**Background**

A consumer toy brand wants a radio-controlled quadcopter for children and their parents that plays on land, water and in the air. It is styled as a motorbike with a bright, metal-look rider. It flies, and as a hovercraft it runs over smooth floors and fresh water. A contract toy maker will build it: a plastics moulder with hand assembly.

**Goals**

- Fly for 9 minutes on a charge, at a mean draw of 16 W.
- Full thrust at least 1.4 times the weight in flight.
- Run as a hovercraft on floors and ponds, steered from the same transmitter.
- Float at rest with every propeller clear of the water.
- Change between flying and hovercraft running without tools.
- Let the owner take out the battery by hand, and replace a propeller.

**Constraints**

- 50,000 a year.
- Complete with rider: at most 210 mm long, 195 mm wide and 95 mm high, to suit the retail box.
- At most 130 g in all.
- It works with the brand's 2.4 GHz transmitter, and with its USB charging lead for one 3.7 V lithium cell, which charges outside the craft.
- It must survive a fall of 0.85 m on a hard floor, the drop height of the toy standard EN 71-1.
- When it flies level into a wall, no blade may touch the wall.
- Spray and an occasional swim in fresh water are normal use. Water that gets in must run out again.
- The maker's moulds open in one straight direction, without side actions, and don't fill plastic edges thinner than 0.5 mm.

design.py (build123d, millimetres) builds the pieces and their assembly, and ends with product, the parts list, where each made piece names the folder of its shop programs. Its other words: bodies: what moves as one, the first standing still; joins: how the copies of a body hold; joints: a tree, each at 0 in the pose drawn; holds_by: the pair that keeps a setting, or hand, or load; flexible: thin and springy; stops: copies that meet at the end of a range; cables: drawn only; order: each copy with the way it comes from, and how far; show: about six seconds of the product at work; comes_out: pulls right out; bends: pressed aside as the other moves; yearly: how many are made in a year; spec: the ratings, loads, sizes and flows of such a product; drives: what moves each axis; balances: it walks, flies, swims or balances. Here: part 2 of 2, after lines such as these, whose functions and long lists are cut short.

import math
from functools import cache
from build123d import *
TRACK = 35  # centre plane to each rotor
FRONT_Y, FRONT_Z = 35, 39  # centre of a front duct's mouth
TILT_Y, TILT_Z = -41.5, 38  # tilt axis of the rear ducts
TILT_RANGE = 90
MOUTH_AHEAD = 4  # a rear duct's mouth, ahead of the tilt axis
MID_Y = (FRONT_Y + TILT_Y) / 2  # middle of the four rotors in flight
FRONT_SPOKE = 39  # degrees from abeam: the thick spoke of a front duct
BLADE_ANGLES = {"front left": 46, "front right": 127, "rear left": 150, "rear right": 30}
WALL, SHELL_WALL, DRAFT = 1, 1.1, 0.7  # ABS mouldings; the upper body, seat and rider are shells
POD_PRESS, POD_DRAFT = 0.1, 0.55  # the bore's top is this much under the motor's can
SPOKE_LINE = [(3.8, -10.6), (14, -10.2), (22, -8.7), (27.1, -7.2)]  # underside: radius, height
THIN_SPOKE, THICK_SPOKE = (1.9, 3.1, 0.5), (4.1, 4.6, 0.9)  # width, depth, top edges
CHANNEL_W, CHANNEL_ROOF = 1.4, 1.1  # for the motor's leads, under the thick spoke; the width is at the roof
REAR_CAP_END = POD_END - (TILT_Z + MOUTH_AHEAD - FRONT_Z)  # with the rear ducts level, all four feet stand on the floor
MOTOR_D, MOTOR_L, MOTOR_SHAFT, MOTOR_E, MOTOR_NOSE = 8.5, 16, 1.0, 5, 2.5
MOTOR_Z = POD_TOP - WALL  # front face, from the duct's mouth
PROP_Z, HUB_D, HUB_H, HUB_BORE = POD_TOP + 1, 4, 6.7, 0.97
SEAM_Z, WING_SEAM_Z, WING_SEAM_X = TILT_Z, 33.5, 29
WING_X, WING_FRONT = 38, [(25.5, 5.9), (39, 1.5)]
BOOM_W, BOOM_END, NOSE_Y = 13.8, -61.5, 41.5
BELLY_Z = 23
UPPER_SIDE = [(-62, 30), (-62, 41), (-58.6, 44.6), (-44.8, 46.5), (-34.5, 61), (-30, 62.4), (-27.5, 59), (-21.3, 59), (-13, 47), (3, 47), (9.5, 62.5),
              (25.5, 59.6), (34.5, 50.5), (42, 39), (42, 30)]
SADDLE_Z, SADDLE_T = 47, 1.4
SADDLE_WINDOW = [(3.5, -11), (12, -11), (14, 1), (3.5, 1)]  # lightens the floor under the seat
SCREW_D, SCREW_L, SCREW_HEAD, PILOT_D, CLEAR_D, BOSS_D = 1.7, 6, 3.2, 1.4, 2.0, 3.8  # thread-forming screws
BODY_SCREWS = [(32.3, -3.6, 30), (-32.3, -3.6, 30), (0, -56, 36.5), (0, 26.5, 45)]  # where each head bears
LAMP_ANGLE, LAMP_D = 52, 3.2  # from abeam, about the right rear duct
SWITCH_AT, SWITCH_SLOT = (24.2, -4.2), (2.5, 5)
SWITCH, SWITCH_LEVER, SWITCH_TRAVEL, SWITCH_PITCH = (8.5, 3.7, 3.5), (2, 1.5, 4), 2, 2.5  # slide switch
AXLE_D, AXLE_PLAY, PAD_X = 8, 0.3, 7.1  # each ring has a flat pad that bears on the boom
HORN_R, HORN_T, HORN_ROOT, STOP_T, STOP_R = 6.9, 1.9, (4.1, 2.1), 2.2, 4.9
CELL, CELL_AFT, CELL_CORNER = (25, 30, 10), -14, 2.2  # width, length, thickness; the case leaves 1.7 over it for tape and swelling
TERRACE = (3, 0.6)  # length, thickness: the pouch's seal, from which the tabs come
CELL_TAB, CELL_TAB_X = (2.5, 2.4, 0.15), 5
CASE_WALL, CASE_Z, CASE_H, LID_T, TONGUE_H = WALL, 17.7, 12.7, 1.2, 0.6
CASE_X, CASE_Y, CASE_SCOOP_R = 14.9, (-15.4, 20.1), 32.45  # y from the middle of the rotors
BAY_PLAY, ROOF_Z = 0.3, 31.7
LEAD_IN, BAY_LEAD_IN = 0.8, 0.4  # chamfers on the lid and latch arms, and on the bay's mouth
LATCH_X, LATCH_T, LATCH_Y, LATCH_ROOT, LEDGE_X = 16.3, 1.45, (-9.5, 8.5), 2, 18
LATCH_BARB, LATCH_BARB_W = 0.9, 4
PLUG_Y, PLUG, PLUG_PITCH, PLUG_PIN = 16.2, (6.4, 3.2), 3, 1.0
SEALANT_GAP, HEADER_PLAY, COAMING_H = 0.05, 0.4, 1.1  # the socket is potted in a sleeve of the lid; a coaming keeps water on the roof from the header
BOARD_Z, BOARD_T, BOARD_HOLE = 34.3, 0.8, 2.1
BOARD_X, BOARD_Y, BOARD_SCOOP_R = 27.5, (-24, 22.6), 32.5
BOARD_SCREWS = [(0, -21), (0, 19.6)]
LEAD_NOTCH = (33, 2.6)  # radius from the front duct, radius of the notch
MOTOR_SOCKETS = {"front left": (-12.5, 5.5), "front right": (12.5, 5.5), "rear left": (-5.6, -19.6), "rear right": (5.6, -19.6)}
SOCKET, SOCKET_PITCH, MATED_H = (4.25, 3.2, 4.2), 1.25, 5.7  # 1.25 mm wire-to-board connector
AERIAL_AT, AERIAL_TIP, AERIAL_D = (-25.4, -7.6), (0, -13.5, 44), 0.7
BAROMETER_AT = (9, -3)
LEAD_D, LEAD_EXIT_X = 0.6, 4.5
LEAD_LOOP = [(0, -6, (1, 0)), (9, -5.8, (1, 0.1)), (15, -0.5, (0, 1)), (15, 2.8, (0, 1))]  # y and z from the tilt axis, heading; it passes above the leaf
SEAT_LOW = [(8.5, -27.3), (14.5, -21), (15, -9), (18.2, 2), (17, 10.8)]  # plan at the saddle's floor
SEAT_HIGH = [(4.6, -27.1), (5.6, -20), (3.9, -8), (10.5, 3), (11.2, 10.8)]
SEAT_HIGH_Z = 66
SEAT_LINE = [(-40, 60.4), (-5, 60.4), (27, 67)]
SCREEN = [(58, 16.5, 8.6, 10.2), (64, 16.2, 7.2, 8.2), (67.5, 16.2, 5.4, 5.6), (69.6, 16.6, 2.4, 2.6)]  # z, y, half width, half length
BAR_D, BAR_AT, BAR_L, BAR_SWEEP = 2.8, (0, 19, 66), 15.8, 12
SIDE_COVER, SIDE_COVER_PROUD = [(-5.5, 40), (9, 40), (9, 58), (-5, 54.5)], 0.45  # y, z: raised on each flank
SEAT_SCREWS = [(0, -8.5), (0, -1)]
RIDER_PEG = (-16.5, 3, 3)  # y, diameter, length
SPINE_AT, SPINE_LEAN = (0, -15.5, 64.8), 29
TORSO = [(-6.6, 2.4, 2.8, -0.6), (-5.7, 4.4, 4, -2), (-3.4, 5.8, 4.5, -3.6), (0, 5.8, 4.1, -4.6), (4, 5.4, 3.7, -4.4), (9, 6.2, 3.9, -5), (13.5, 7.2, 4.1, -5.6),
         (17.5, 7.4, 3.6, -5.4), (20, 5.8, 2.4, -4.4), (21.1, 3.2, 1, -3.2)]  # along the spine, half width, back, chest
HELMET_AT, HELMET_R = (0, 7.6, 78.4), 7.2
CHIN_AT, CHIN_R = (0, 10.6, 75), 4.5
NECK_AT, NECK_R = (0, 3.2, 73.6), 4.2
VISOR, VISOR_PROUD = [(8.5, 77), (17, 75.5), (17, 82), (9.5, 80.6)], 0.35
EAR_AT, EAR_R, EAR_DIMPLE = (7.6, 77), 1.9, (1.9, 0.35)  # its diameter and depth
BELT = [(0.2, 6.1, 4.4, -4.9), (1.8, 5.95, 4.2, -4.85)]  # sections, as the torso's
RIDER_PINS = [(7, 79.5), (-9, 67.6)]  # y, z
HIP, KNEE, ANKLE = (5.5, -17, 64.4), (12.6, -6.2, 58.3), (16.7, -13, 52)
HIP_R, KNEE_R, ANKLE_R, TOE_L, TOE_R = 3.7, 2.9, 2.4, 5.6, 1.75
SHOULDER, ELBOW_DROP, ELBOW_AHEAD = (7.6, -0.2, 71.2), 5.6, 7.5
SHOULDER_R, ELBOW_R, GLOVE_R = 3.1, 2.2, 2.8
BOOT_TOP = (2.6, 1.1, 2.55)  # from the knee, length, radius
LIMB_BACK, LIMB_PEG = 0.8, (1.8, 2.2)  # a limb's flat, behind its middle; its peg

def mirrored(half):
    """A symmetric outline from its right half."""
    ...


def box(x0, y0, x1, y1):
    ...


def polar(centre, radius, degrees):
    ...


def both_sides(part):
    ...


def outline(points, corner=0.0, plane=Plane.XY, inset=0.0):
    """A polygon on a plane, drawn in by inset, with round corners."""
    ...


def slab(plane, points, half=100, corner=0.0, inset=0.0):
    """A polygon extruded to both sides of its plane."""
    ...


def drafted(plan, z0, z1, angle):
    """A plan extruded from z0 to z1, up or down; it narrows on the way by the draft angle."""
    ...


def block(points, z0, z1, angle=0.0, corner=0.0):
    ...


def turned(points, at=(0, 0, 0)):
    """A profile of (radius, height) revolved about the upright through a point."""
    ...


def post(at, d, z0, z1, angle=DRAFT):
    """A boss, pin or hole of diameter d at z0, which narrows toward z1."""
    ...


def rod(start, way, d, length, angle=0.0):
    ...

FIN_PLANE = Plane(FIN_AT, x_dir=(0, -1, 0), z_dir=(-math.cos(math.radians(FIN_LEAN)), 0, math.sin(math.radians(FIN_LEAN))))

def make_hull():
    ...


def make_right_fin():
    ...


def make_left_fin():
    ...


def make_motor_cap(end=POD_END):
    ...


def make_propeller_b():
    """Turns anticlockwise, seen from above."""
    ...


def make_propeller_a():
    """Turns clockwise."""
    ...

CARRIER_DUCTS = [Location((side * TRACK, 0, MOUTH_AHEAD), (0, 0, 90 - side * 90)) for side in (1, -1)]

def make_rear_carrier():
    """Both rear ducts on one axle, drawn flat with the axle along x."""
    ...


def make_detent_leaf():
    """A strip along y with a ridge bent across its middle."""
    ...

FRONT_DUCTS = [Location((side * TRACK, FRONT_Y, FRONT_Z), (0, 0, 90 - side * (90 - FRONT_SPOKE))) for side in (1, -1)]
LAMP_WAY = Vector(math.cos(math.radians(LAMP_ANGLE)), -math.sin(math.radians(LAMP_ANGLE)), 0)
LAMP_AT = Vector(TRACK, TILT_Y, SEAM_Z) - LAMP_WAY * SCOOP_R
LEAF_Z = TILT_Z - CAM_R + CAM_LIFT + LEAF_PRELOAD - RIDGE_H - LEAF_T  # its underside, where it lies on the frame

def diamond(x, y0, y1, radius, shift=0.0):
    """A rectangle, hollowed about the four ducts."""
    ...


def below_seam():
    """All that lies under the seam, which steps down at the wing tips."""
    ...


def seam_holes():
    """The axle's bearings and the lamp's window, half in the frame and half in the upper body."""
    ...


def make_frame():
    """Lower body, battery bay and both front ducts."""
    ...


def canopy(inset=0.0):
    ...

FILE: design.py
@cache
def make_upper_body():
    with BuildPart() as body:
        add(canopy())
        add(below_seam(), mode=Mode.SUBTRACT)
        add(canopy(SHELL_WALL), mode=Mode.SUBTRACT)
        add(block(box(-WING_X, UPPER_SIDE[8][0] - 1, WING_X, UPPER_SIDE[9][0] + 1), SADDLE_Z, SADDLE_Z - SADDLE_T) & canopy(WALL / 2))
        add([post(at, BOSS_D, at[2] + WALL, 64, -DRAFT) & canopy(WALL / 2).fuse(post(at, 8, BELLY_Z, WING_SEAM_Z, 0)) for at in BODY_SCREWS])
        add(block(box(-BOOM_W, TILT_Y - STOP_T / 2, BOOM_W, TILT_Y + STOP_T / 2), TILT_Z + STOP_R, 60, -DRAFT * 0.8) & canopy(WALL / 2))  # stop rib
        add([post(at, PILOT_D, at[2], at[2] + SCREW_L + 0.8) for at in BODY_SCREWS], mode=Mode.SUBTRACT)
        add(seam_holes(), mode=Mode.SUBTRACT)
        with Locations((*SWITCH_AT, SEAM_Z + 3)):
            Box(*SWITCH_SLOT, 5, mode=Mode.SUBTRACT)
        with Locations(*[(*at, SADDLE_Z) for at in SEAT_SCREWS]):
            Cylinder(CLEAR_D / 2, 4 * WALL, mode=Mode.SUBTRACT)
        add(both_sides(block(SADDLE_WINDOW, SADDLE_Z - 2 * WALL, SADDLE_Z + WALL, 0, 2)), mode=Mode.SUBTRACT)
    return body.part


# ---------------------------------------------------------------- seat

BAR_WAY = Vector(math.cos(math.radians(BAR_SWEEP)), -math.sin(math.radians(BAR_SWEEP)), 0)
BAR_PLACE = Location((*BAR_AT[:2], 0), (0, 0, -BAR_SWEEP))


def saddle():
    """The upper body's outline from the side, on which the seat lies."""
    return slab(Plane.YZ, UPPER_SIDE, corner=2.2)


def seat_flanks(inset):
    with BuildPart() as part:
        loft([outline(mirrored(plan), 2.2 - inset, Plane.XY.offset(z), inset * 1.1) for plan, z in ((SEAT_LOW, SADDLE_Z - 1), (SEAT_HIGH, SEAT_HIGH_Z))], ruled=True)
    return part.part


@cache
def seat_skin(inset=0.0):
    with BuildPart() as part:
        add(seat_flanks(inset))
        add(slab(Plane.YZ, [*SEAT_LINE, (SEAT_LINE[-1][0], 20), (SEAT_LINE[0][0], 20)], corner=10, inset=inset), mode=Mode.INTERSECT)
        top = [f for f in part.faces() if f.normal_at().Z > 0.9]
        fillet([e for f in top for e in f.edges() if sum(e in g.edges() for g in top) == 1], 1.6 - inset)
        for z, y, width, length in SCREEN:
            with BuildSketch(Plane.XY.offset(z - inset * (z - SCREEN[0][0]) / 11)):
                with Locations((0, y)):
                    Ellipse(width - 1.15 * inset, length - 1.15 * inset)
        loft()
    return part.part


def engine_panel():
    """A raised cover and a stepped cylinder head on the seat's flank."""
    (x0, y0), (x1, y1) = SEAT_LOW[2:4]
    foot = Plane(origin=(x0 + SIDE_COVER_PROUD, y0, SADDLE_Z - 1), x_dir=(x1 - x0, y1 - y0, 0), z_dir=(0, 0, 1))
    with BuildPart() as part:
        add(slab(Plane.YZ.offset(9.2), [(-0.7, 0.5), (4, 0.5), (4, 5.8), (1.5, 5.2), (0.4, 3.5)], 1.6))
        add(slab(Plane.YZ.offset(3.8), [(-0.5, 0.5), (4.5, 0.5), (4.5, 6.4), (1.8, 5.8), (1.6, 4.6), (0.9, 4.4), (0.7, 3.2), (0.1, 3)], 3.2))
    return part.part.moved(foot.location)


def handlebar():
    clamp = SCREEN[0][2]
    with BuildPart() as part:
        add(rod((5, 0, BAR_AT[2]), (1, 0, 0), BAR_D, BAR_L - 5))
        fillet(part.edges().sort_by(Axis.X)[-1], 0.8)
        add(slab(Plane.YZ.offset(clamp - 2), mirrored([(BAR_D / 2 + 0.9, SCREEN[0][0]), (BAR_D / 2 + 0.6, BAR_AT[2] + BAR_D / 2 + 0.4)]), 2, 0.6))
    return part.part.moved(BAR_PLACE)


@cache
def make_seat():
    with BuildPart() as seat:
        add(seat_skin())
        add(both_sides(handlebar()))
        add(seat_flanks(-SIDE_COVER_PROUD) & slab(Plane.YZ, SIDE_COVER, corner=1.5))
        add(both_sides(engine_panel()))
        add(seat_skin(SHELL_WALL), mode=Mode.SUBTRACT)
        add([post(at, BOSS_D, SADDLE_Z, SEAT_HIGH_Z, -DRAFT) & seat_skin(WALL / 2) for at in SEAT_SCREWS])
        add(saddle(), mode=Mode.SUBTRACT)
        add([post(at, PILOT_D, SADDLE_Z, SADDLE_Z + SCREW_L + 2) for at in SEAT_SCREWS], mode=Mode.SUBTRACT)
        add(post((0, RIDER_PEG[0]), RIDER_PEG[1] + 0.1, SEAT_LINE[0][1] - 2, SEAT_HIGH_Z, 0), mode=Mode.SUBTRACT)
    return seat.part


# ---------------------------------------------------------------- rider

SPINE_WAY = Vector(0, math.cos(math.radians(SPINE_LEAN)), math.sin(math.radians(SPINE_LEAN)))
THIGH = Vector(KNEE) - Vector(HIP)
LEG_PLANE = Plane(origin=HIP, x_dir=THIGH, z_dir=(Vector(ANKLE) - Vector(HIP)).cross(THIGH))
ARM_PLANE = Plane(origin=SHOULDER, x_dir=Vector(0, 0, 1).cross(BAR_WAY), z_dir=BAR_WAY)


def half_section(along, width, back, chest):
    """Half of the torso's cross-section, flatter on the back than an ellipse."""
    mid, high = (back + chest) / 2, (back - chest) / 2
    with BuildSketch(Plane(origin=Vector(SPINE_AT) + SPINE_WAY * along, x_dir=(1, 0, 0), z_dir=-SPINE_WAY)) as section:
        with BuildLine():
            side = Spline((0, back), (0.76 * width, mid + 0.78 * high), (width, mid), (0.72 * width, mid - 0.72 * high), (0, chest), tangents=[(1, -0.04), (-1, -0.04)])
            Line(side @ 1, side @ 0)
        make_face()
    return section.sketch


def half_ball(at, radius):
    with BuildPart() as part:
        with Locations(Location(at, (0, 90, 0))):
            Sphere(radius, arc_size1=0, align=None)
    return part.part


def limb_seat(plane, radius, length, inset):
    """A flat for a limb's root, which opens widely so that it leaves the mould."""
    with BuildPart() as part:
        for height, flare in ((0, inset / 2), (5, 4.8 + inset / 2)):
            with BuildSketch(plane.offset(height - LIMB_BACK - inset)):
                with Locations((length / 2, 0)):
                    SlotCenterToCenter(length, 2 * (radius + flare))
        loft(ruled=True)
    return part.part


@cache
def rider_skin(inset=0.0):
    rows = [(s + inset * (1 if k < 2 else -1 if k > len(TORSO) - 3 else 0), w - inset, back - inset, chest + inset) for k, (s, w, back, chest) in enumerate(TORSO)]
    with BuildPart() as part:
        loft([half_section(*row) for row in rows])
        if not inset:
            loft([half_section(*row) for row in BELT], ruled=True)
        add([limb_seat(LEG_PLANE, HIP_R + 0.1, 3, inset), limb_seat(ARM_PLANE, SHOULDER_R + 0.1, 0.5, inset)], mode=Mode.SUBTRACT)
        add(slab(Plane.YZ, box(-40, 40, 0, SEAT_LINE[0][1] + inset)), mode=Mode.SUBTRACT)
        for at, radius in ((NECK_AT, NECK_R), (HELMET_AT, HELMET_R), (CHIN_AT, CHIN_R)):
            add(half_ball(at, radius - inset))
    return part.part


def limb_holes():
    """Holes along x, wide enough for the limbs' slanted pegs."""
    holes = []
    for plane in (LEG_PLANE, ARM_PLANE):
        slant = math.acos(plane.z_dir.X)
        diameter = (LIMB_PEG[0] + 0.1) / math.cos(slant) + 0.6 * SHELL_WALL * math.tan(slant)
        holes.append(rod(plane.offset(-LIMB_BACK - SHELL_WALL / 2).origin - Vector(2.2, 0, 0), (1, 0, 0), diameter, 5))
    return holes


@cache
def rider_half():
    y, d, length = RIDER_PEG
    with BuildPart() as half:
        add(rider_skin())
        add(half_ball(HELMET_AT, HELMET_R + VISOR_PROUD) & slab(Plane.YZ, VISOR, corner=1.2))
        add(rod((HELMET_R - 1.5, *EAR_AT), (1, 0, 0), 2 * EAR_R, 1.9, 8))
        add(rod((HELMET_R + 0.4, *EAR_AT), (-1, 0, 0), *EAR_DIMPLE, 20), mode=Mode.SUBTRACT)
        add(post((0, y), d, SEAT_LINE[0][1] - length, SEAT_LINE[0][1] + SHELL_WALL / 2, 0) & slab(Plane.XY, box(0, -40, 9, 40)))
        add(rider_skin(SHELL_WALL), mode=Mode.SUBTRACT)
        add([rod((0, *at), (1, 0, 0), 3.4, 9, -DRAFT) & rider_skin(SHELL_WALL / 2) for at in RIDER_PINS])
        add(limb_holes(), mode=Mode.SUBTRACT)
    return half.part


def make_rider_right():
    with BuildPart() as half:
        add(rider_half())
        add([rod((0, *at), (1, 0, 0), 1.3, 2.6) for at in RIDER_PINS], mode=Mode.SUBTRACT)
    return half.part


def make_rider_left():
    with BuildPart() as half:
        add(rider_half().mirror(Plane.YZ))
        add([rod((0, *at), (1, 0, 0), 1.2, 1.6, 3) for at in RIDER_PINS])
    return half.part


def bone(start, end, radii, capped=False):
    """A limb between two joints in the XY plane, through radii at even steps; capped, it starts with a dome."""
    start, way = Vector(start), Vector(end) - Vector(start)
    step = way.length / (len(radii) - 1)
    with BuildPart() as part:
        with BuildSketch(Plane.XZ):
            with BuildLine():
                side = Spline(*[(radius, k * step) for k, radius in enumerate(radii)], tangents=[(0, 1), (radii[-1] - radii[-2], step)])
                Polyline(side @ 1, (0, way.length), (0, -radii[0] * capped))
                RadiusArc(side @ 0, (0, -radii[0]), radii[0]) if capped else Line((0, 0), side @ 0)
            make_face()
        revolve(axis=Axis.Z)
    return part.part.moved(Plane(origin=start, x_dir=(0, 0, 1), z_dir=way).location)


def limb_peg():
    return post((0, 0), LIMB_PEG[0], -LIMB_BACK, -LIMB_BACK - LIMB_PEG[1], 3)


@cache
def make_right_leg():
    """Drawn flat, the hip at the origin and the thigh along x."""
    knee, ankle = (LEG_PLANE.to_local_coords(Vector(at)) for at in (KNEE, ANKLE))
    shin = (ankle - knee).normalized()
    toe = ankle + shin.rotate(Axis.Z, 88) * TOE_L + shin * 0.6
    with BuildPart() as leg:
        add(bone((0, 0), knee, (HIP_R, HIP_R - 0.05, HIP_R - 0.5, KNEE_R - 0.25), capped=True))
        with Locations(knee):
            Sphere(KNEE_R)
        add(slab(Plane.XZ, box(-20, -9, 30, -LIMB_BACK)), mode=Mode.SUBTRACT)
        add(bone(knee + shin * 0.8, ankle, (ANKLE_R - 0.5, ANKLE_R - 0.1, ANKLE_R - 0.15, ANKLE_R - 0.25)))
        add(rod(knee + shin * BOOT_TOP[0], shin, 2 * BOOT_TOP[2], BOOT_TOP[1], 8))
        with Locations(ankle):
            Sphere(ANKLE_R)
        add(bone(ankle, toe, (ANKLE_R - 0.12, ANKLE_R - 0.35, TOE_R - 0.12)))
        with Locations(toe):
            Sphere(TOE_R)
        add(limb_peg())
    return leg.part


def make_left_leg():
    return make_right_leg().mirror(Plane.YZ)


@cache
def make_right_arm():
    """Drawn flat, the shoulder at the origin; the glove slides onto the handlebar."""
    elbow = Vector(ELBOW_AHEAD, -ELBOW_DROP)
    bar = ARM_PLANE.to_local_coords(Vector(BAR_AT))
    glove = Vector(bar.X, bar.Y)
    with BuildPart() as arm:
        add(bone((0, 0), elbow, (SHOULDER_R, SHOULDER_R - 0.55, ELBOW_R + 0.05, ELBOW_R - 0.2), capped=True))
        with Locations(elbow):
            Sphere(ELBOW_R)
        add(post((0, 0), 2 * SHOULDER_R + 4, -LIMB_BACK, -5, -30), mode=Mode.SUBTRACT)
        add(bone(elbow, glove, (ELBOW_R - 0.3, ELBOW_R - 0.15, ELBOW_R - 0.55, ELBOW_R - 0.1, ELBOW_R - 0.5)))
        with Locations(glove):
            Sphere(GLOVE_R)
            Cylinder(BAR_D / 2 + 0.05, 4 * GLOVE_R, mode=Mode.SUBTRACT)
        add(limb_peg())
    return arm.part


def make_left_arm():
    return make_right_arm().mirror(Plane.YZ)


def left_of(plane):
    """The place of a right-hand piece's mirror image."""
    o, x, z = plane.origin, plane.x_dir, plane.z_dir
    return Plane(origin=(-o.X, o.Y, o.Z), x_dir=(x.X, -x.Y, -x.Z), z_dir=(-z.X, z.Y, z.Z)).location


# ---------------------------------------------------------------- battery module

CASE_RIM = CASE_Z + CASE_H
CELL_Z = CASE_Z + CASE_WALL
SOCKET_H, GUARD_T = 6.6, 0.8  # battery socket, and the protection board that carries it
GUARD_Z = CASE_RIM + LID_T - SOCKET_H - GUARD_T
CATCH_Z = BELLY_Z + WALL + 0.1
CELL_FORE = CELL_AFT + CELL[1]
GUARD_Y = (CELL_FORE - TERRACE[0] + 0.5, CASE_Y[1] - CASE_WALL - 0.4)


def case_plan(inset=0.0):
    with BuildSketch() as plan:
        add(diamond(CASE_X - inset, CASE_Y[0] + inset, CASE_Y[1] - inset, CASE_SCOOP_R + inset, MID_Y))
        fillet(plan.vertices(), 1.3 - inset)
    return plan.sketch


def latch():
    """An arm that runs forward along the case; finger and thumb pinch the two arms under the belly to free their barbs."""
    face, (aft, tip) = LATCH_X + LATCH_T, LATCH_Y
    arm = [(LATCH_X - 0.1, CASE_RIM), (face - LEAD_IN, CASE_RIM), (face - 0.1, CASE_RIM - 2 * LEAD_IN), (face, CATCH_Z), (face - 0.07, CASE_Z), (LATCH_X + 0.05, CASE_Z)]
    barb = [(face - 0.5, CATCH_Z + 2.6), (face - 0.05, CATCH_Z + 2.6), (face + LATCH_BARB, CATCH_Z + 0.4), (face + LATCH_BARB, CATCH_Z), (face - 0.5, CATCH_Z)]
    with BuildPart() as part:
        add(slab(Plane.XZ, arm, 20))
        add(block(box(CASE_X - CASE_WALL / 2, aft, LATCH_X + 0.4, aft + LATCH_ROOT), CASE_RIM, CASE_Z, DRAFT))
        add(slab(Plane.XZ.offset(LATCH_BARB_W / 2 - tip), barb, LATCH_BARB_W / 2))
        add(block(box(0, aft, 30, tip), CASE_RIM, CASE_Z, DRAFT), mode=Mode.INTERSECT)
    return part.part


def case_room(inset=CASE_WALL):
    return drafted(case_plan(inset), CASE_RIM + 0.5, CASE_Z + inset, DRAFT)


@cache
def make_battery_case():
    with BuildPart() as case:
        add(drafted(case_plan(), CASE_RIM, CASE_Z, DRAFT))
        add(case_room(), mode=Mode.SUBTRACT)
        add(both_sides(latch()))
        # two ribs keep the cell in place under its terrace, and carry the socket's board ahead of it
        add(both_sides(block(box(1.5, GUARD_Y[0], 1.5 + CASE_WALL, CASE_Y[1] - CASE_WALL / 2), GUARD_Z, CASE_Z + CASE_WALL / 2, -DRAFT)))
        add(block(box(-4, CELL_FORE - 2 * TERRACE[0], 4, CELL_FORE + 0.4), GUARD_Z - 1.5, GUARD_Z + 1, -DRAFT), mode=Mode.SUBTRACT)
    return case.part


def socket_plan(grown=0.0):
    with BuildSketch() as plan:
        with Locations((0, PLUG_Y)):
            RectangleRounded(PLUG[0] + 2 * grown, PLUG[1] + 2 * grown, 1 + grown)
    return plan.sketch


@cache
def make_battery_lid():
    """The socket is potted in the lid's sleeve, which seals the pack and holds the socket's board down on its ribs."""
    foot = GUARD_Z + GUARD_T + 0.1 - CASE_RIM
    with BuildPart() as lid:
        extrude(case_plan(), LID_T)
        chamfer(lid.edges().group_by(Axis.Z)[-1], LEAD_IN)
        # two tongues, beside the cell, locate it in the case for welding
        add(both_sides(drafted(case_plan(CASE_WALL + 0.1), 0, -TONGUE_H, 0) & block(box(CASE_X - 2 * CASE_WALL - 0.1, -12.5, CASE_X, 12.5), 0, -TONGUE_H)))
        add(drafted(socket_plan(SEALANT_GAP + 1.1 * WALL), 0, foot, POD_DRAFT))
        add(drafted(socket_plan(SEALANT_GAP), LID_T, foot, -POD_DRAFT), mode=Mode.SUBTRACT)
        add(drafted(socket_plan(SEALANT_GAP + 0.4), LID_T, LID_T - 0.6, 40), mode=Mode.SUBTRACT)  # takes the bead of sealant
    return lid.part


def make_cell():
    """A pouch along y; its terrace has cropped corners."""
    (width, length, thickness), (ahead, seal) = CELL, TERRACE
    with BuildPart() as cell:
        with BuildSketch():
            with Locations((0, CELL_AFT)):
                RectangleRounded(width, length - ahead, CELL_CORNER, align=(Align.CENTER, Align.MIN))
        extrude(amount=thickness)
        fillet(cell.edges().filter_by(Plane.XY), 1.5)
        add(block(mirrored([(width / 2 - 0.2, CELL_FORE - 2 * ahead), (width / 2 - 0.2, CELL_FORE - ahead), (width / 2 - 0.2 - ahead, CELL_FORE)]), GUARD_Z - CELL_Z, GUARD_Z - CELL_Z - seal))
    return cell.part


def make_cell_tab():
    with BuildPart() as tab:
        Box(*CELL_TAB, align=(Align.CENTER, Align.MIN, Align.MAX))
    return tab.part


def make_protection_board():
    with BuildPart() as board:
        add(block(box(-6.5, GUARD_Y[0], 6.5, GUARD_Y[1]), 0, GUARD_T))
        with Locations((-5.5, PLUG_Y, GUARD_T), (5.5, PLUG_Y, GUARD_T)):
            Box(1.6, 3, 1.1, align=(Align.CENTER, Align.CENTER, Align.MIN))  # protection chip and its transistor pair
    return board.part


def make_battery_socket():
    with BuildPart() as socket:
        with BuildSketch():
            RectangleRounded(*PLUG, 1)
        extrude(amount=SOCKET_H)
        with Locations((0, 0, SOCKET_H)):
            with GridLocations(PLUG_PITCH, 1, 2, 1):
                CounterSinkHole(PLUG_PIN / 2, PLUG_PIN / 2 + 0.3, SOCKET_H - 1.5)
    return socket.part


def make_battery_header():
    """Hangs under the flight board, whose underside is z = 0."""
    body = BOARD_Z - ROOF_Z - 0.1
    with BuildPart() as header:
        with BuildSketch():
            RectangleRounded(*PLUG, 1)
        extrude(amount=-body)
        with Locations((0, 0, BOARD_T + 0.8)):
            with GridLocations(PLUG_PITCH, 1, 2, 1):
                Cylinder(PLUG_PIN / 2, BOARD_T + 0.8 + body + 4.5, align=(Align.CENTER, Align.CENTER, Align.MAX))
    return header.part


# ---------------------------------------------------------------- flight board and what stands on it

BOARD_TOP = BOARD_Z + BOARD_T
LAMP_BASE = LAMP_AT - LAMP_WAY * 5.1
LAMP_LEGS = [tuple(LAMP_BASE - LAMP_WAY * 1.3 + LAMP_WAY.rotate(Axis.Z, 90) * side * 1.27)[:2] for side in (1, -1)]
SWITCH_PINS = [(SWITCH_AT[0], SWITCH_AT[1] + k * SWITCH_PITCH) for k in (-1, 0, 1)]
HEADER_PINS = [(side * PLUG_PITCH / 2, MID_Y + PLUG_Y) for side in (1, -1)]
SOCKET_PINS = {name: [(x + side * SOCKET_PITCH / 2, y) for side in (-1, 1)] for name, (x, y) in MOTOR_SOCKETS.items()}
BOARD_HOLES = [*[(at, BOARD_HOLE) for at in BOARD_SCREWS], *[(at, 0.9) for at in (*LAMP_LEGS, *SWITCH_PINS, AERIAL_AT)],
               *[(at, PLUG_PIN + 0.2) for at in HEADER_PINS], *[(at, 0.5) for pins in SOCKET_PINS.values() for at in pins]]


def board_plan():
    x, y = polar((TRACK, FRONT_Y), LEAD_NOTCH[0], 180 + FRONT_SPOKE)
    with BuildSketch() as plan:
        add(diamond(BOARD_X, *BOARD_Y, BOARD_SCOOP_R))
        with Locations((x, y), (-x, y)):
            Circle(LEAD_NOTCH[1], mode=Mode.SUBTRACT)
        fillet(plan.vertices(), 0.8)
    return plan.sketch


def make_flight_board():
    with BuildPart() as board:
        extrude(board_plan(), BOARD_T)
        for at, d in BOARD_HOLES:
            with Locations(at):
                Hole(d / 2)
    return board.part


def make_motor_socket():
    length, width, height = SOCKET
    with BuildPart() as socket:
        add(block(box(-length / 2, -width / 2, length / 2, width / 2), 0, height))
        add(block(box(-length / 2 + 0.45, -width / 2 + 0.45, length / 2 - 0.45, width / 2 - 0.45), 1.2, height), mode=Mode.SUBTRACT)
        add(block(box(-0.5, 0, 0.5, width), 1.8, height), mode=Mode.SUBTRACT)  # keyway
        with GridLocations(SOCKET_PITCH, 1, 2, 1):
            Cylinder(0.17, BOARD_T + 0.6, align=(Align.CENTER, Align.CENTER, Align.MAX))
    return socket.part


def make_motor_plug():
    length, width, height = SOCKET
    with BuildPart() as plug:
        add(block(box(-length / 2 + 0.45, -width / 2 + 0.45, length / 2 - 0.45, width / 2 - 0.45), 1.2, height))
        add(block(box(-length / 2, -width / 2 + 0.2, length / 2, width / 2 - 0.2), height, MATED_H))
        add(block(box(-0.45, 0, 0.45, width / 2 - 0.05), 2, height))  # key
    return plug.part


def make_switch_body():
    length, width, height = SWITCH
    with BuildPart() as body:
        with Locations((0, 0, height / 2)):
            Box(length - 0.4, width - 0.4, height)
            with Locations((0, 0, 0.4)):
                Box(length, width, height - 0.8)  # steel frame, folded round the base
        with Locations((0, 0, height)):
            Box(SWITCH_LEVER[0] + SWITCH_TRAVEL + 0.2, SWITCH_LEVER[1] + 0.2, 2, mode=Mode.SUBTRACT)
        with Locations((0, 0, -1.2)):
            with GridLocations(SWITCH_PITCH, 1, 3, 1):
                Box(0.6, 0.4, 4)
    return body.part


def make_switch_lever():
    with BuildPart() as lever:
        with Locations((-SWITCH_TRAVEL / 2, 0, SWITCH[2] - 0.95)):
            Box(*SWITCH_LEVER[:2], SWITCH_LEVER[2] + 0.95, align=(Align.CENTER, Align.CENTER, Align.MIN))
    return lever.part


def make_lamp():
    """3 mm LED along x, its legs bent down into the board."""
    drop = SEAM_Z - BOARD_Z + 0.7
    with BuildPart() as lamp:
        add(rod((0, 0, 0), (1, 0, 0), 3, 5.16))
        fillet(lamp.edges().sort_by(Axis.X)[-1], 1.45)
        add(rod((0, 0, 0), (1, 0, 0), 3.8, 1))
        add([slab(Plane.XZ.offset(side * 1.27), [(0, 0.25), (-1.55, 0.25), (-1.55, -drop), (-1.05, -drop), (-1.05, -0.25), (0, -0.25)], 0.25) for side in (1, -1)])
    return lamp.part


def make_aerial():
    foot, knee, tip = Vector(0, 0, -BOARD_T - 0.4), Vector(0, 0, 2), Vector(AERIAL_TIP) - Vector(*AERIAL_AT, BOARD_TOP)
    with BuildPart() as wire:
        with BuildLine():
            FilletPolyline(foot, knee, tip, radius=1.5)
        with BuildSketch(Plane.XY.offset(foot.Z)):
            Circle(AERIAL_D / 2)
        sweep()
    return wire.part


def make_barometer_cover():
    with BuildPart() as cover:
        add(block(box(-2.4, -2.4, 2.4, 2.4), 0, 2.6))
        add(block(box(-1.6, -1.6, 1.6, 1.6), 0, 1.5), mode=Mode.SUBTRACT)
    return cover.part


# ---------------------------------------------------------------- motors and screws

def make_motor_can():
    with BuildPart() as can:
        add(post((0, 0), MOTOR_D, 0, -MOTOR_L, 0))
        fillet(can.edges().group_by(Axis.Z)[-1], 0.4)
        add(post((0, 0), MOTOR_NOSE, 0, 0.5, 0))
        add(post((0, 0), MOTOR_D - 1, -MOTOR_L, -MOTOR_L + 0.4, 0), mode=Mode.SUBTRACT)  # the brush cap lies inside the rim
        with PolarLocations(0.3 * MOTOR_D, 3, 90):
            Hole(0.35, 0.6)  # vents
        add(post((0, 0), MOTOR_SHAFT + 0.06, 0.5, -MOTOR_L + 2, 0), mode=Mode.SUBTRACT)
    return can.part


def make_motor_shaft():
    with BuildPart() as shaft:
        add(post((0, 0), MOTOR_SHAFT, MOTOR_E, -MOTOR_L + 3, 0))
        chamfer(shaft.edges().group_by(Axis.Z)[-1], 0.1)
    return shaft.part


def make_screw():
    with BuildPart() as screw:
        add(turned([(0, -SCREW_L), (0.15, -SCREW_L), (SCREW_D / 2, -SCREW_L + 1.35), (SCREW_D / 2, 0), (SCREW_HEAD / 2, 0), (SCREW_HEAD / 2, 0.8), (1.1, 1.4), (0, 1.4)]))
        with Locations((0, 0, 1.4)):
            with PolarLocations(0, 2, angular_range=180):
                Box(1.8, 0.45, 1.6, mode=Mode.SUBTRACT)  # cross recess
    return screw.part


# ---------------------------------------------------------------- places and wiring

CARRIER_PLACE = Location((0, TILT_Y, TILT_Z), (-TILT_RANGE, 0, 0))
DUCTS = {"front right": FRONT_DUCTS[0], "front left": FRONT_DUCTS[1], "rear right": CARRIER_PLACE * CARRIER_DUCTS[0], "rear left": CARRIER_PLACE * CARRIER_DUCTS[1]}
SWITCH_PLACE = Location((*SWITCH_AT, BOARD_TOP), (0, 0, -90))
CLOCKWISE = ("front left", "rear right")


def rotor_place(name, z):
    """On a duct's axis, with the blades at their angle from x."""
    flat = Location(DUCTS[name].position, (0 if name.startswith("front") else -TILT_RANGE, 0, 0))
    return flat * Location((0, 0, z), (0, 0, BLADE_ANGLES[name]))


def rotor_axis(name):
    return Plane(DUCTS[name]).z_dir * (-1 if name in CLOCKWISE else 1)

def motor_lead(name, side):
    """One lead: out of the brush cap, up the pod, along the thick spoke, and inside the body to its plug."""
    front, duct_plane = name.startswith("front"), Plane(DUCTS[name])
    beside, cap, climb, bend = side * (LEAD_D / 2 + 0.05), MOTOR_Z - MOTOR_L + 0.4, MOTOR_D / 2 + LEAD_D, 3.3 * LEAD_D
    under = [(r, z + THICK_SPOKE[1] - CHANNEL_ROOF - LEAD_D - 0.1) for r, z in SPOKE_LINE]
    way = [((climb - 2 * bend, cap), (0, -1)), ((climb - bend, cap - bend), (1, 0)), ((climb, cap), (0, 1)), ((climb, under[0][1] - bend), (0, 1)),
           ((climb + bend, under[0][1]), (1, 0)), (under[1], (1, 0.1)), (under[2], (1, 0.25)), (under[3], (1, 0.1))]
    if front:
        way += [((LEAD_NOTCH[0] - bend, under[3][1]), (1, 0)), ((LEAD_NOTCH[0], under[3][1] + bend), (0, 1)), ((LEAD_NOTCH[0], BOARD_TOP + MATED_H - FRONT_Z), (0, 1))]
    else:
        way += [((TRACK - LEAD_EXIT_X - bend, under[3][1]), (1, 0)), ((TRACK - LEAD_EXIT_X, under[3][1] - bend), (0, -1)),
                ((TRACK - LEAD_EXIT_X, -MOUTH_AHEAD - AXLE_D / 2), (0, -1))]
    body = "aircraft" if front else "rear ducts"
    points = [(body, duct_plane.from_local_coords((-r, beside, z)), duct_plane.x_dir * -out + duct_plane.z_dir * up) for (r, z), (out, up) in way]
    x, y = MOTOR_SOCKETS[name]
    outward = math.copysign(1, x)
    plug = Vector(x + outward * side * SOCKET_PITCH / 2 * (1 if front and x > 0 else -1 if front else 1), y, BOARD_TOP + MATED_H)
    if not front:  # a slack loop under the axle takes up the tilt
        lane = outward * (LEAD_EXIT_X + beside)
        points += [("aircraft", Vector(lane, TILT_Y + dy, TILT_Z + dz), Vector(0, *heading)) for dy, dz, heading in LEAD_LOOP]
    start = points[-1][1]
    across = Vector(plug.X - start.X, plug.Y - start.Y).normalized()
    top = Vector(0, 0, 2.6)
    points += [("aircraft", start + across * 2.6 + top, across), ("aircraft", plug - across * 2.6 + top, across), ("aircraft", plug, Vector(0, 0, -1))]
    colour = (("white", "black") if name in CLOCKWISE else ("red", "blue"))[abs(plug.X) < abs(x)]  # plus is the outer pin
    return {"d": LEAD_D, "finish": f"{colour} plastic", "through": [[b, [round(v, 2) for v in at], [round(v, 2) for v in heading]] for b, at, heading in points]}


def vector(v):
    return [round(c, 3) for c in v]


if __name__ == "__main__":
    screw, can, shaft, socket, plug = make_screw(), make_motor_can(), make_motor_shaft(), make_motor_socket(), make_motor_plug()
    propeller_a, propeller_b, tab = make_propeller_a(), make_propeller_b(), make_cell_tab()
    cap, rear_cap = make_motor_cap(), make_motor_cap(REAR_CAP_END)
    upward = Rot(180, 0, 0)
    assembly = Compound(children=[
        Location() * make_hull(),  # Hull-1
        FIN_PLANE.location * make_right_fin(),  # Right fin-1
        left_of(FIN_PLANE) * make_left_fin(),  # Left fin-1
        Location() * make_frame(),  # Frame-1
        Location() * make_upper_body(),  # Upper body-1
        *[Location(at) * upward * screw for at in BODY_SCREWS],  # Body screw
        CARRIER_PLACE * make_rear_carrier(),  # Rear duct carrier-1
        Location((0, TILT_Y, LEAF_Z)) * make_detent_leaf(),  # Detent leaf spring-1
        *[rotor_place(name, MOTOR_Z) * can for name in DUCTS],  # Motor can
        *[rotor_place(name, MOTOR_Z) * shaft for name in DUCTS],  # Motor shaft
        *[place * cap for place in FRONT_DUCTS],  # Motor cap
        *[CARRIER_PLACE * place * rear_cap for place in CARRIER_DUCTS],  # Rear motor cap
        *[rotor_place(name, PROP_Z) * propeller_a for name in DUCTS if name in CLOCKWISE],  # Propeller A
        *[rotor_place(name, PROP_Z) * propeller_b for name in DUCTS if name not in CLOCKWISE],  # Propeller B
        Location((0, 0, BOARD_Z)) * make_flight_board(),  # Flight board-1
        *[Location((*at, BOARD_TOP)) * screw for at in BOARD_SCREWS],  # Board screw
        *[Location((*MOTOR_SOCKETS[name], BOARD_TOP)) * socket for name in DUCTS],  # Motor socket
        *[Location((*MOTOR_SOCKETS[name], BOARD_TOP)) * plug for name in DUCTS],  # Motor plug
        SWITCH_PLACE * make_switch_body(),  # Power switch-1
        SWITCH_PLACE * make_switch_lever(),  # Power switch lever-1
        Location(LAMP_BASE, (0, 0, -LAMP_ANGLE)) * make_lamp(),  # Status lamp-1
        Location((*AERIAL_AT, BOARD_TOP)) * make_aerial(),  # Aerial wire-1
        Location((*BAROMETER_AT, BOARD_TOP)) * make_barometer_cover(),  # Barometer cover-1
        Location((0, MID_Y + PLUG_Y, BOARD_Z)) * make_battery_header(),  # Battery header-1
        Location((0, MID_Y, 0)) * make_battery_case(),  # Battery case-1
        Location((0, MID_Y, CASE_RIM)) * make_battery_lid(),  # Battery lid-1
        Location((0, MID_Y, CELL_Z)) * make_cell(),  # Battery cell-1
        *[Location((side * CELL_TAB_X, MID_Y + CELL_FORE, GUARD_Z)) * tab for side in (1, -1)],  # Cell tab
        Location((0, MID_Y, GUARD_Z)) * make_protection_board(),  # Cell protection board-1
        Location((0, MID_Y + PLUG_Y, GUARD_Z + GUARD_T)) * make_battery_socket(),  # Battery socket-1
        Location() * make_seat(),  # Seat-1
        *[Location((*at, SADDLE_Z - SADDLE_T)) * upward * screw for at in SEAT_SCREWS],  # Seat screw
        Location() * make_rider_right(),  # Rider right half-1
        Location() * make_rider_left(),  # Rider left half-1
        ARM_PLANE.location * make_right_arm(),  # Rider right arm-1
        left_of(ARM_PLANE) * make_left_arm(),  # Rider left arm-1
        LEG_PLANE.location * make_right_leg(),  # Rider right leg-1
        left_of(LEG_PLANE) * make_left_leg(),  # Rider left leg-1
    ])

LIME, CHROME, BLACK_FOAM = "#c8cc1c plastic", "chrome", "#2b2b2d foam"
MOTOR = "coreless motor 8.5 x 16, shaft 1, 3.7 V, 50000 rpm, 0.45 ohm"
CONNECTOR = "wire-to-board connector 1.25 mm, two-pole, keyed, 2.5 A"
SWITCH_UNIT = "slide switch SPDT, non-shorting, 8.5 x 3.7, 2 mm travel, lever 4"
TAPPING = f"TAPPING {SCREW_D}x{SCREW_L}"
PROPELLERS = {"front right": "Propeller B-1", "front left": "Propeller A-1", "rear right": "Propeller A-2", "rear left": "Propeller B-2"}
UP, DOWN, AHEAD = [0, 0, 1], [0, 0, -1], [0, 1, 0]
RIDER = ["Rider right half-1", "Rider left half-1", "Rider right arm-1", "Rider left arm-1", "Rider right leg-1", "Rider left leg-1"]
ON_BOARD = [*[f"Motor socket-{k}" for k in (1, 2, 3, 4)], "Status lamp-1", "Aerial wire-1", "Power switch-1"]
BATTERY = ["Battery case-1", "Battery lid-1", "Battery cell-1", "Cell tab-1", "Cell tab-2", "Cell protection board-1", "Battery socket-1"]


def copies(piece, *numbers):
    return [f"{piece}-{k}" for k in numbers]


def spin(front, rear_right, rear_left):
    return {"front right rotor": front, "front left rotor": front, "rear right rotor": rear_right, "rear left rotor": rear_left}


product = {
    "name": "Sea, land and air toy quadcopter with hovercraft hull",
    "yearly": 50000,
    "pieces": {
        "Hull": {"folder": "hull", "material": "foam", "finish": BLACK_FOAM},
        "Right fin": {"folder": "right_fin", "material": "foam", "finish": BLACK_FOAM},
        "Left fin": {"folder": "left_fin", "material": "foam", "finish": BLACK_FOAM},
        "Frame": {"folder": "frame", "material": "ABS", "finish": LIME},
        "Upper body": {"folder": "upper_body", "material": "ABS", "finish": LIME},
        "Rear duct carrier": {"folder": "rear_carrier", "material": "ABS", "finish": LIME},
        "Motor cap": {"folder": "motor_cap", "material": "ABS", "finish": LIME},
        "Rear motor cap": {"folder": "rear_motor_cap", "material": "ABS", "finish": LIME},
        "Detent leaf spring": {"folder": "detent_leaf", "material": "stainless spring steel 301", "finish": "stainless steel", "flexible": True},
        "Propeller A": {"folder": "propeller_a", "material": "PP", "finish": "white plastic"},
        "Propeller B": {"folder": "propeller_b", "material": "PP", "finish": "white plastic"},
        "Flight board": {"folder": "flight_board", "material": "FR4", "finish": "green"},
        "Battery case": {"folder": "battery_case", "material": "ABS", "finish": "black plastic"},
        "Battery lid": {"folder": "battery_lid", "material": "ABS", "finish": "black plastic"},
        "Seat": {"folder": "seat", "material": "ABS", "finish": "black plastic"},
        **{copy[:-2]: {"folder": copy[:-2].lower().replace(" ", "_"), "material": "ABS", "finish": CHROME} for copy in RIDER},
        "Motor can": {"bought": MOTOR, "material": "steel, nickel plated", "finish": "nickel", "grams": 3.65},
        "Motor shaft": {"bought": MOTOR, "material": "stainless steel", "finish": "steel", "grams": 0.15},
        "Motor socket": {"bought": CONNECTOR, "material": "PA6", "finish": "white plastic", "grams": 0.07},
        "Motor plug": {"bought": CONNECTOR, "material": "PA6", "finish": "white plastic", "grams": 0.04},
        "Power switch": {"bought": SWITCH_UNIT, "material": "zinc steel", "finish": "zinc steel", "grams": 0.24},
        "Power switch lever": {"bought": SWITCH_UNIT, "material": "pom", "finish": "black plastic", "grams": 0.04},
        "Status lamp": {"bought": "red LED 3 mm, 20 mA, legs formed at a right angle", "material": "epoxy", "finish": "#701010 plastic", "grams": 0.12},
        "Aerial wire": {"bought": "2.4 GHz quarter-wave wire aerial, 30 mm", "material": "copper wire in pvc", "finish": "white plastic", "grams": 0.05, "flexible": True},
        "Barometer cover": {"bought": "self-adhesive water-repelling foam cap 5 x 5", "material": "foam", "finish": "black foam", "grams": 0.01},
        "Battery header": {"bought": "two-pole board connector, 1 mm pins at 3 mm, 9 A", "material": "PA6", "finish": "black plastic", "grams": 0.2},
        "Battery cell": {"bought": "lithium polymer pouch cell 102530, 3.7 V, 0.7 Ah, 15 C", "material": "foil pouch, lithium polymer", "finish": "silver foil", "grams": 15},
        "Cell tab": {"bought": "nickel contact strip 0.15 x 2.5", "material": "nickel", "finish": "nickel", "grams": 0.008},
        "Cell protection board": {"bought": "1S protection circuit module, 10 A, with thermistor", "material": "circuit board", "finish": "green", "grams": 0.3},
        "Battery socket": {"bought": "two-pole keyed board socket for 1 mm pins at 3 mm, 9 A", "material": "PA6", "finish": "white plastic", "grams": 0.3},
        "Body screw": {"bought": TAPPING},
        "Board screw": {"bought": TAPPING},
        "Seat screw": {"bought": TAPPING},
    },
    "bodies": {
        "hull": ["Hull-1", "Right fin-1", "Left fin-1"],
        "aircraft": ["Frame-1", "Upper body-1", *copies("Body screw", 1, 2, 3, 4), "Detent leaf spring-1", *copies("Motor can", 1, 2), *copies("Motor cap", 1, 2), "Flight board-1",
                     *copies("Board screw", 1, 2), *ON_BOARD, *copies("Motor plug", 1, 2, 3, 4), "Barometer cover-1", "Battery header-1", *BATTERY,
                     "Seat-1", *copies("Seat screw", 1, 2), *RIDER],
        "rear ducts": ["Rear duct carrier-1", *copies("Motor can", 3, 4), *copies("Rear motor cap", 1, 2)],
        **{f"{name} propeller": [f"Motor shaft-{k}", PROPELLERS[name]] for k, name in enumerate(DUCTS, 1)},
        "switch lever": ["Power switch lever-1"],
    },
    "joins": [
        ["Right fin-1", "Hull-1", "glue"], ["Left fin-1", "Hull-1", "glue"],
        *[[f"Motor can-{k}", "Frame-1" if name.startswith("front") else "Rear duct carrier-1", "press"] for k, name in enumerate(DUCTS, 1)],
        *[[f"{piece}-{k}", holder, "snap"] for piece, holder in (("Motor cap", "Frame-1"), ("Rear motor cap", "Rear duct carrier-1")) for k in (1, 2)],
        *[[PROPELLERS[name], f"Motor shaft-{k}", "press"] for k, name in enumerate(DUCTS, 1)],
        *[[copy, "Flight board-1", "solder"] for copy in (*ON_BOARD, "Battery header-1")],
        ["Barometer cover-1", "Flight board-1", "glue"],
        # The tabs come sealed into the cell's pouch, and only their other ends are soldered
        *[[tab, other, "solder"] for tab in copies("Cell tab", 1, 2) for other in ("Battery cell-1", "Cell protection board-1")],
        ["Battery socket-1", "Cell protection board-1", "solder"], ["Cell protection board-1", "Battery case-1", "glue"],
        ["Battery socket-1", "Battery lid-1", "glue"],  # potted all round with sealant
        # The cell lies on double-sided tape, and the lid is welded by ultrasound; the tape and the ridge that melts are left off
        ["Battery cell-1", "Battery case-1", "glue"], ["Battery lid-1", "Battery case-1", "weld"], ["Battery case-1", "Frame-1", "snap"],
        ["Rider left half-1", "Rider right half-1", "glue"], ["Rider right half-1", "Seat-1", "glue"], ["Rider left half-1", "Seat-1", "glue"],
        *[[f"Rider {side} {limb}-1", f"Rider {side} half-1", "glue"] for side in ("right", "left") for limb in ("arm", "leg")],
    ],
    "joints": [
        # A hand pulls the aircraft out of the foam collars, and turns the rear ducts.
        {"name": "lift out", "type": "slide", "on": "hull", "moves": "aircraft", "at": [0, MID_Y, BELLY_Z], "axis": UP, "range": [0, 70], "comes_out": True,
         "holds_by": ["Hull-1", "Frame-1"]},
        {"name": "rear tilt", "type": "hinge", "on": "aircraft", "moves": "rear ducts", "at": [0, TILT_Y, TILT_Z], "axis": [1, 0, 0], "range": [0, TILT_RANGE],
         "holds_by": ["Detent leaf spring-1", "Rear duct carrier-1"]},
        *[{"name": f"{name} rotor", "type": "hinge", "on": "aircraft" if name.startswith("front") else "rear ducts", "moves": f"{name} propeller",
           "at": vector(rotor_place(name, MOTOR_Z).position), "axis": vector(rotor_axis(name))} for name in DUCTS],
        {"name": "power", "type": "slide", "on": "aircraft", "moves": "switch lever", "at": [*SWITCH_AT, BOARD_TOP + SWITCH[2]], "axis": AHEAD, "range": [-SWITCH_TRAVEL, 0]},
    ],
    "stops": [{"joint": "rear tilt", "at": at, "between": ["Rear duct carrier-1", "Upper body-1"]} for at in (0, TILT_RANGE)],
    "bends": [["Detent leaf spring-1", "Rear duct carrier-1"]],
    # Direct drive. Hovering takes 0.9 mN m and 1.4 A a motor. Full throttle gives 1.4 mN m and 28,500 rpm at 2.2 A, and 125 g of thrust in all,
    # with the cell, its protection and the contacts (60 milliohm) sagging to 3.2 V.
    "drives": [{"joint": f"{name} rotor", "by": [f"Motor can-{k}", f"Motor shaft-{k}"], "rated": 0.0009, "peak": 0.0014, "speed": 28500 * 6} for k, name in enumerate(DUCTS, 1)],
    "balances": True,
    # Rails: VBAT, 3.7 V and 4 A (8.8 A at full throttle) from the cell through its protection board, socket and header J1; +3V0, 40 mA from regulator U5, which the power switch enables.
    # Front right and left motors: transistors Q1 and Q2, sockets J2 and J3, two leads each.
    # Rear right and left motors: reversing bridges Q3 to Q8 and Q9 to Q14, sockets J4 and J5, two leads each.
    # Each stage has a 10 milliohm shunt: the processor holds its current to 2.2 A, also on a full cell. A free motor at this limit runs on;
    # one that the limit keeps under 60 % duty for 0.3 s is blocked, and is cut off.
    # Gyro and accelerometer U3, barometer U4 and radio U2 are on the board, and the lamp and aerial are soldered to it. The stop button is on the transmitter.
    "cables": [motor_lead(name, side) for name in DUCTS for side in (1, -1)],
    "order": [
        {"group": "carrier", "steps": [
            {"put": ["Rear duct carrier-1"]},
            *[{"put": [f"Motor can-{k}", f"Motor shaft-{k}"], "from": [0, -1, 0], "travel": 30} for k in (3, 4)],
            {"put": copies("Rear motor cap", 1, 2), "from": [0, -1, 0], "travel": 25}]},
        {"group": "board", "steps": [
            {"put": ["Flight board-1"]},
            {"put": [*ON_BOARD[:-1]], "from": UP, "travel": 12},
            {"put": ["Power switch-1", "Power switch lever-1"], "from": UP, "travel": 15},
            {"put": ["Battery header-1"], "from": DOWN, "travel": 10},
            {"put": ["Barometer cover-1"], "from": UP, "travel": 12}]},
        {"group": "rider", "steps": [
            {"put": ["Rider right half-1"]},
            {"put": ["Rider left half-1"], "from": [-1, 0, 0], "travel": 10}]},
        {"group": "top", "steps": [
            {"put": ["Upper body-1"]},
            {"put": ["Seat-1"], "from": UP, "travel": 25},
            {"put": copies("Seat screw", 1, 2), "from": DOWN, "travel": 25},
            {"put": ["@rider"], "from": UP, "travel": 20},
            *[{"put": [f"Rider {side} {limb}-1"], "from": vector((way * plane.z_dir.X, plane.z_dir.Y, plane.z_dir.Z)), "travel": 40}
              for side, way in (("right", 1), ("left", -1)) for limb, plane in (("arm", ARM_PLANE), ("leg", LEG_PLANE))]]},
        {"group": "pack", "steps": [
            {"put": ["Cell protection board-1"]},
            {"put": ["Battery socket-1"], "from": UP, "travel": 10},
            {"put": copies("Cell tab", 1, 2), "from": DOWN, "travel": 10},
            {"put": ["Battery cell-1"], "from": [0, -1, 0], "travel": 10}]},
        {"group": "battery", "steps": [
            {"put": ["Battery case-1"]},
            {"put": ["@pack"], "from": UP, "travel": 20},
            {"put": ["Battery lid-1"], "from": UP, "travel": 10}]},
        {"group": "hull", "steps": [
            {"put": ["Hull-1"]},
            {"put": ["Right fin-1", "Left fin-1"], "from": UP, "travel": 35}]},
        {"put": ["Frame-1"]},
        *[{"put": [f"Motor can-{k}", f"Motor shaft-{k}"], "from": DOWN, "travel": 35} for k in (1, 2)],
        {"put": copies("Motor cap", 1, 2), "from": DOWN, "travel": 25},
        {"put": ["Detent leaf spring-1"], "from": UP, "travel": 15},
        {"put": ["@carrier"], "from": UP, "travel": 45},
        {"put": ["@board"], "from": UP, "travel": 45},
        {"put": copies("Board screw", 1, 2), "from": UP, "travel": 40},
        {"put": copies("Motor plug", 1, 2, 3, 4), "from": UP, "travel": 35},
        {"put": ["@top"], "from": UP, "travel": 45},
        {"put": copies("Body screw", 1, 2, 3, 4), "from": DOWN, "travel": 45},
        {"put": [PROPELLERS["front right"], PROPELLERS["front left"]], "from": UP, "travel": 50},
        {"put": [PROPELLERS["rear right"], PROPELLERS["rear left"]], "path": [[0, 6, 0], [0, 0, 70]]},
        {"put": ["@battery"], "from": DOWN, "travel": 30},
        {"put": ["@hull"], "from": DOWN, "travel": 50},
    ],
    "show": [
        {"light": True, "move": spin(1440, 1440, 1440), "seconds": 1.5, "steady": True},
        {"move": spin(2160, 2520, 1800), "seconds": 1, "steady": True},
        {"move": {"rear tilt": TILT_RANGE}, "seconds": 1},
        {"move": {"lift out": 60, **spin(4320, 4680, 3960)}, "seconds": 1.8},
        {"move": {"lift out": 0, **spin(5760, 6120, 5400)}, "seconds": 1.2},
        {"move": {"rear tilt": 0}, "seconds": 0.8},
        {"move": {"power": -SWITCH_TRAVEL}, "seconds": 0.3},
    ],
    "spec": {"size": [180, 180, None], "grams": 100, "volts": 3.7, "watts": 16, "run_hours": 0.15, "use": "toy, wet"},
}
